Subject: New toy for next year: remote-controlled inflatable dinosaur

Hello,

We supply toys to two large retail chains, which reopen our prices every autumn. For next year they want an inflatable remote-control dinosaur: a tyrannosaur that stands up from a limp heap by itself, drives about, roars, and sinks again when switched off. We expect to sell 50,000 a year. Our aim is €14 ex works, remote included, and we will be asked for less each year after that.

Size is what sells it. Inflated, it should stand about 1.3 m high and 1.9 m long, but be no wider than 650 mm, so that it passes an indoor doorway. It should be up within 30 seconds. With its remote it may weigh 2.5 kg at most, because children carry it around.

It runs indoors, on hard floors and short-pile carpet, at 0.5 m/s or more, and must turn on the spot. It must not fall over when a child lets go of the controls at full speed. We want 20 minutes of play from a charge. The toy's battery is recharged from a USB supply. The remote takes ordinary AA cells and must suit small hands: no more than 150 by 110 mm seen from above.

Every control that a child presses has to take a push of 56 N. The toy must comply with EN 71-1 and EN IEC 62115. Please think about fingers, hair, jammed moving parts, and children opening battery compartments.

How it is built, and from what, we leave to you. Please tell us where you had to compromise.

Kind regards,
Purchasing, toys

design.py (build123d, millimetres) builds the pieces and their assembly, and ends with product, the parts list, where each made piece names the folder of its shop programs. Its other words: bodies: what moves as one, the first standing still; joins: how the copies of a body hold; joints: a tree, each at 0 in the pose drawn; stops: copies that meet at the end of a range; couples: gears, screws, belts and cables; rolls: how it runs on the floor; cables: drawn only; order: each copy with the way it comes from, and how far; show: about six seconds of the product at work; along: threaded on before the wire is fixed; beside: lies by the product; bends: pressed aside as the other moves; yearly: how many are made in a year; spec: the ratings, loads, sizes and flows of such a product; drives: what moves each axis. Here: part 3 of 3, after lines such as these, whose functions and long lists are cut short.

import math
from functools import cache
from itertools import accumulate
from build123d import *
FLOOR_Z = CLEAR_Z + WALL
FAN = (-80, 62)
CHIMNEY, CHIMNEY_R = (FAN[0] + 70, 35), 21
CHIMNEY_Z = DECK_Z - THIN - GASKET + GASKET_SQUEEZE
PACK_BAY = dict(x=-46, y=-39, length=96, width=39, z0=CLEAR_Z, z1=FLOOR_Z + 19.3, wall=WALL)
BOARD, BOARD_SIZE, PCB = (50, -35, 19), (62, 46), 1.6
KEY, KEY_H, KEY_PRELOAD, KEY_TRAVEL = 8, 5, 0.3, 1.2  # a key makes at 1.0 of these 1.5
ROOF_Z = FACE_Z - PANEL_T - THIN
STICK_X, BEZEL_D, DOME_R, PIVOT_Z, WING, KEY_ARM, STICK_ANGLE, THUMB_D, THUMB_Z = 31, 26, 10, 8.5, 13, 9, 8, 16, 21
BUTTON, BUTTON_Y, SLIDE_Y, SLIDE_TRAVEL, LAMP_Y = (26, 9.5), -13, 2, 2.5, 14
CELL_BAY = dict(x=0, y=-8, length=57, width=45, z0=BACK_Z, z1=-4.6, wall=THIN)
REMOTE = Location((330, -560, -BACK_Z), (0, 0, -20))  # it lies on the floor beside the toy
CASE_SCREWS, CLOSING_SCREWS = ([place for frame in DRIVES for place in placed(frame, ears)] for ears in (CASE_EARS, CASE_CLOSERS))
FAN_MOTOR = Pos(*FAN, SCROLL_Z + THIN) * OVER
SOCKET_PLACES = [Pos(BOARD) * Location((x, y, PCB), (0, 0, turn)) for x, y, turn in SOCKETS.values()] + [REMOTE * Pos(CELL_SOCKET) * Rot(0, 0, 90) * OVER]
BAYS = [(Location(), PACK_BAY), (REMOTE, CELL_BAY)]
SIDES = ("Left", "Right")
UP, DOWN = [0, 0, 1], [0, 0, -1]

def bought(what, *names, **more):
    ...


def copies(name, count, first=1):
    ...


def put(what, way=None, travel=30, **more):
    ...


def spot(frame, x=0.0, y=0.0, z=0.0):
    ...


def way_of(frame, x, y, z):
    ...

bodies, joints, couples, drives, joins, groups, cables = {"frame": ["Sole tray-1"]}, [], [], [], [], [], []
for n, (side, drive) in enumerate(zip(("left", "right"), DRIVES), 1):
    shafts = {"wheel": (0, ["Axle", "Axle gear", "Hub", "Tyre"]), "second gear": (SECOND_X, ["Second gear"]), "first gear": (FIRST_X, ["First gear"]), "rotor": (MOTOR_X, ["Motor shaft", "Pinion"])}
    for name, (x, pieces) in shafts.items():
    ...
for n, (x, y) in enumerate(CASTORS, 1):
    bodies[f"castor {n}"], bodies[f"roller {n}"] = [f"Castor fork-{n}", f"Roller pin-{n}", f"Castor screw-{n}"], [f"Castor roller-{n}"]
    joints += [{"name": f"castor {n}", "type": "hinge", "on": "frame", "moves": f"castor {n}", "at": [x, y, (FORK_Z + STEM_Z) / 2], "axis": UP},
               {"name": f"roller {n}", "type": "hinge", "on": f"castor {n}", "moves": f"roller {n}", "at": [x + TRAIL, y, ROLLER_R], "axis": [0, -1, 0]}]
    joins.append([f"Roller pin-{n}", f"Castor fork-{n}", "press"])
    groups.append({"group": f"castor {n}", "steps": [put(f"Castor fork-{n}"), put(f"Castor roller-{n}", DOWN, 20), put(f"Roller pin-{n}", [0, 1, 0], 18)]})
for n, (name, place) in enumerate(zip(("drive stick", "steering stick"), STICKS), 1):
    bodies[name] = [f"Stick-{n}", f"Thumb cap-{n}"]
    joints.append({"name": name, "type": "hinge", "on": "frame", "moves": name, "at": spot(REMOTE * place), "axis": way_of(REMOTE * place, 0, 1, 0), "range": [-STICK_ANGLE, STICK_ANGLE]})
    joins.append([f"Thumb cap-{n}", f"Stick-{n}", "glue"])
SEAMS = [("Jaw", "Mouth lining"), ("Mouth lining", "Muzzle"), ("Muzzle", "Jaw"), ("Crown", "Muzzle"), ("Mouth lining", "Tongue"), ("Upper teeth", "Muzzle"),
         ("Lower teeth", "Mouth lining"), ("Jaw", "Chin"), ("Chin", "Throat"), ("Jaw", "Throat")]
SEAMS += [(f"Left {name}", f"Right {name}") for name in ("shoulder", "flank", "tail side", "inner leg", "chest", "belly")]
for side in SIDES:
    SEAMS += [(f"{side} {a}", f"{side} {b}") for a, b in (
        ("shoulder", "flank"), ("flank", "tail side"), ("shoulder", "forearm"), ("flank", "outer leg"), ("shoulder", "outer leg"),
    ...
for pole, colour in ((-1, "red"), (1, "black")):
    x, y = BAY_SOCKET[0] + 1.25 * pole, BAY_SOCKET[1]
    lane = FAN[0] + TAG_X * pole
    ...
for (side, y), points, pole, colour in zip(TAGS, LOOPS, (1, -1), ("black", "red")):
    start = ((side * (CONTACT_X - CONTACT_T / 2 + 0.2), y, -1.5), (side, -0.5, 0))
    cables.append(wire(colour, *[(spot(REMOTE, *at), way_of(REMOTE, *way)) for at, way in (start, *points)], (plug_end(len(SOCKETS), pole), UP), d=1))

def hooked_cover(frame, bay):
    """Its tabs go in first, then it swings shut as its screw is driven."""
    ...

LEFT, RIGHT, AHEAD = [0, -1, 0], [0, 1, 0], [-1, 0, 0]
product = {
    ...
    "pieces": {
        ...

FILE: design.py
        **bought("AA battery contact with conical spring and solder tag", "Minus contact", finish="nickel", material="spring steel", grams=0.6, flexible=True),
        **bought("AA battery contact with solder tag", "Plus contact", finish="nickel", material="spring steel", grams=0.4),
        **bought("AA double battery contact with conical spring", "Link contact", finish="nickel", material="spring steel", grams=1, flexible=True),
        **bought("CELL AA", "Cell"),
    },
    "bodies": {**bodies, "impeller": ["Motor shaft-3", "Impeller-1"], "power button": ["Power button-1"], "air button": ["Air button-1"], "slider": ["Slider-1"]},
    "joins": [
        *joins,
        *[[f"{a}-1", f"{b}-1", "sew"] for a, b in SEAMS],
        *[[f"Hand-{n}", f"{side} forearm-1", "sew"] for n, side in enumerate(SIDES, 1)],
        *[[f"Hem cord-{n}", f"{side} hem-1", "sew"] for n, side in enumerate(SIDES, 1)],
        *[[name, "Sole tray-1", "glue"] for name in (*copies("Hem seal", 2), "Inlet mesh-1")], ["Thermal cut-out-1", "Motor-3", "glue"],
        ["Impeller-1", "Motor shaft-3", "press"], ["Outlet gasket-1", "Right deck-1", "glue"], ["Speaker pad-1", "Speaker-1", "glue"], ["Face panel-1", "Front shell-1", "glue"],
        ["Pack socket-1", "Sole tray-1", "snap"], ["Pack plug-1", "Pack socket-1", "snap"],
        ["Cover insert-1", "Sole tray-1", "press"], ["Cover insert-2", "Back shell-1", "press"],
        *[[name, "Main board-1", "solder"] for name in (*copies("Socket", 5), "Power key-1")],
        *[[f"Plug-{n}", f"Socket-{n}", "press"] for n in range(1, len(SOCKET_PLACES) + 1)],
        *[[name, "Remote board-1", "solder"] for name in (*copies("Remote key", 5), "Slide switch-1", "Lamp-1", "Socket-6")],
        *[[name, "Back shell-1", "press"] for name in ("Minus contact-1", "Plus contact-1", *copies("Link contact", 2))],
    ],
    "joints": [
        *joints,
        {"name": "impeller", "type": "hinge", "on": "frame", "moves": "impeller", "at": spot(FAN_MOTOR), "axis": UP},
        {"name": "power button", "type": "slide", "on": "frame", "moves": "power button", "at": [*BOARD[:2], FLOOR_Z], "axis": UP, "range": [0, KEY_TRAVEL]},
        {"name": "air button", "type": "slide", "on": "frame", "moves": "air button", "at": spot(REMOTE, 0, BUTTON_Y, ROOF_Z), "axis": DOWN, "range": [0, KEY_TRAVEL]},
        {"name": "slider", "type": "slide", "on": "frame", "moves": "slider", "at": spot(REMOTE, 0, SLIDE_Y, PCB + 3), "axis": way_of(REMOTE, -1, 0, 0), "range": [0, SLIDE_TRAVEL]},
    ],
    "stops": [
        *[{"joint": name, "at": end, "between": [f"Stick-{n}", "Front shell-1"]} for n, name in enumerate(("drive stick", "steering stick"), 1) for end in (-STICK_ANGLE, STICK_ANGLE)],
        {"joint": "power button", "at": 0, "between": ["Power button-1", "Sole tray-1"]}, {"joint": "power button", "at": KEY_TRAVEL, "between": ["Power button-1", "Main board-1"]},
        {"joint": "air button", "at": 0, "between": ["Air button-1", "Front shell-1"]}, {"joint": "air button", "at": KEY_TRAVEL, "between": ["Air button-1", "Remote board-1"]},
        *[{"joint": "slider", "at": end, "between": ["Slider-1", "Slide switch-1"]} for end in (0, SLIDE_TRAVEL)],
    ],
    "bends": [["Power key-1", "Power button-1"], *[[f"Remote key-{n}", other] for n, other in enumerate(("Stick-1", "Stick-1", "Stick-2", "Stick-2", "Air button-1"), 1)]],
    "couples": couples,
    # By estimate, and without the inlet's mesh, the blower gives 8.5 litres a second at 9000 rpm, fills the figure's 175 litres in 21 s, and then holds some 400 Pa.
    "drives": [*drives, {"joint": "impeller", "by": ["Motor-3", "Motor shaft-3"], "rated": 0.006, "peak": 0.02, "speed": 54000, "brake": False}],
    "rolls": {"along": AHEAD, "wheels": [["left wheel", "Tyre-1"], ["right wheel", "Tyre-2"], *[[f"roller {n}", f"Castor roller-{n}"] for n in (1, 2)]]},
    "cables": cables,
    "beside": ["Back shell-1"],
    "order": [
        *groups,
        {"group": "blower", "steps": [put("Volute-1"), put(["Motor-3", "Motor shaft-3"], UP), put(copies("Motor screw", 2), DOWN), put("Thermal cut-out-1", UP), put("Impeller-1", DOWN)]},
        *[{"group": name.lower(), "steps": [put(f"{name}-1"), put(f"Cover screw-{n}", DOWN), put(f"Cover clip-{n}", way_of(frame, -1, 0, 0), 8)]}
          for n, (name, (frame, _)) in enumerate(zip(("Pack cover", "Cell cover"), BAYS), 1)],
        {"group": "main board", "steps": [put("Main board-1"), put(copies("Socket", 5), UP, 10), put("Power key-1", DOWN, 10)]},
        # The skin is sewn limp and inside out, and the decks are put in through its hems last, where the cords are drawn up to keep them;
        {"group": "head", "steps": [put("Jaw-1"), put("Mouth lining-1", AHEAD, 300), put("Tongue-1", AHEAD, 300), put("Lower teeth-1", AHEAD, 300), put("Upper teeth-1", AHEAD, 300),
                                    put("Muzzle-1", UP, 300), put("Crown-1", UP, 300), put("Left eye-1", LEFT), put("Right eye-1", RIGHT), put("Chin-1", DOWN, 100)]},
        *[{"group": f"{side} leg", "steps": [put(f"{side} hem-1"), put(f"Hem cord-{n}", UP), put(f"{side} deck-1", UP), put(f"{side} foot-1", out, 150), put(f"{side} instep-1", back, 150),
                                              put(f"{side} outer leg-1", out, 250), put(f"{side} inner leg-1", back, 250)]}
          for n, (side, out, back) in enumerate((("Left", LEFT, RIGHT), ("Right", RIGHT, LEFT)), 1)],
        *[{"group": f"{side} arm", "steps": [put(f"{side} forearm-1"), put(f"Hand-{n}", AHEAD)]} for n, side in enumerate(SIDES, 1)],
        {"group": "figure", "steps": [
            put("@Left leg"), put("@Right leg", RIGHT, 100), put("Outlet gasket-1", DOWN, 50), put("Left flank-1", LEFT, 300), put("Right flank-1", RIGHT, 300), put("Left shoulder-1", LEFT, 300), put("Right shoulder-1", RIGHT, 300),
            put("Left tail side-1", LEFT, 200), put("Right tail side-1", RIGHT, 200), put("Tail underside-1", [1, 0, -0.6], 400), put("@head", UP, 100), put("Throat-1", AHEAD, 300),
            *[put(f"{side} belly-1", [-1, 0, -0.5], 400) for side in SIDES], *[put(f"{side} chest-1", AHEAD, 300) for side in SIDES], put(["@Left arm", "@Right arm"], AHEAD, 100)]},
        {"group": "remote board", "steps": [put("Remote board-1"), put([*copies("Remote key", 5), "Lamp-1"], UP, 10), put(["Slide switch-1", "Slider-1"], UP, 10), put("Socket-6", DOWN, 10)]},
        {"group": "remote back", "steps": [put("Back shell-1"), put("Cover insert-2", DOWN, 10), put(["Minus contact-1", "Plus contact-1", *copies("Link contact", 2)], DOWN)]},
        {"group": "remote", "steps": [
            put("Front shell-1"), put("Face panel-1", UP, 10), put([*copies("Stick", 2), "Air button-1"], DOWN), put("@remote board", DOWN), put(copies("Remote board screw", 4), DOWN),
            put("Plug-6", DOWN), put("@remote back", DOWN), put(copies("Shell screw", 4), DOWN), put(copies("Thumb cap", 2), UP, 10), put(copies("Cell", 3), DOWN),
            put("@cell cover", **hooked_cover(REMOTE, CELL_BAY))]},
        put("Sole tray-1"), put("Cover insert-1", DOWN, 10),
        put(["@castor 1", "@castor 2"], DOWN, 40), put(copies("Castor screw", 2), UP),
        put(["@left drive", "@right drive"], UP, 50), put(copies("Case screw", len(CASE_SCREWS)), UP),
        put("Inlet mesh-1", UP), put("@blower", UP, 40), put(copies("Volute screw", 3), UP),
        put("Speaker-1", UP, 40), put("Speaker pad-1", UP), put("Speaker strap-1", UP), put(copies("Strap screw", 2), UP),
        put("Power button-1", UP, 40), put("@main board", UP), put(copies("Board screw", 4), UP),
        put("Pack socket-1", UP), put(copies("Plug", 5), UP), put("Lead grommet-1", UP), put(copies("Hem seal", 2), UP),
        put("@figure", UP, 80), put(copies("Deck screw", 10), DOWN, 50),
        put("Battery pack-1", DOWN), put("Pack plug-1", DOWN), put("@pack cover", **hooked_cover(Location(), PACK_BAY)),
        put("@remote", UP, 50),
    ],
    "show": [
        {"move": {"power button": KEY_TRAVEL}, "seconds": 0.3},
        {"move": {"power button": 0, "impeller": 1440}, "seconds": 0.7, "steady": True},
        {"move": {"roll": 600, "drive stick": STICK_ANGLE, "impeller": 4320}, "seconds": 2},
        {"move": {"roll": 570, "drive stick": -STICK_ANGLE, "impeller": 5760, "castor 1": 180, "castor 2": 180}, "seconds": 0.8},
        {"move": {"roll": 0, "impeller": 8640}, "seconds": 2},
        {"move": {"drive stick": 0, "air button": KEY_TRAVEL, "impeller": 9000}, "seconds": 0.4},
    ],
    "spec": {"grams": 1670, "volts": 7.4, "run_hours": 0.33, "size": [1900, None, 1300],
             "loads": [{"joint": name, "newtons": 56} for name in ("drive stick", "steering stick", "air button", "power button")],
             "flows": [{"of": "air", "bar": 0.002, "in": [FAN[0] + 8, FAN[1], FLOOR_Z + 6], "out": [*CHIMNEY, CHIMNEY_Z - 6], "bore": 8}]},
}
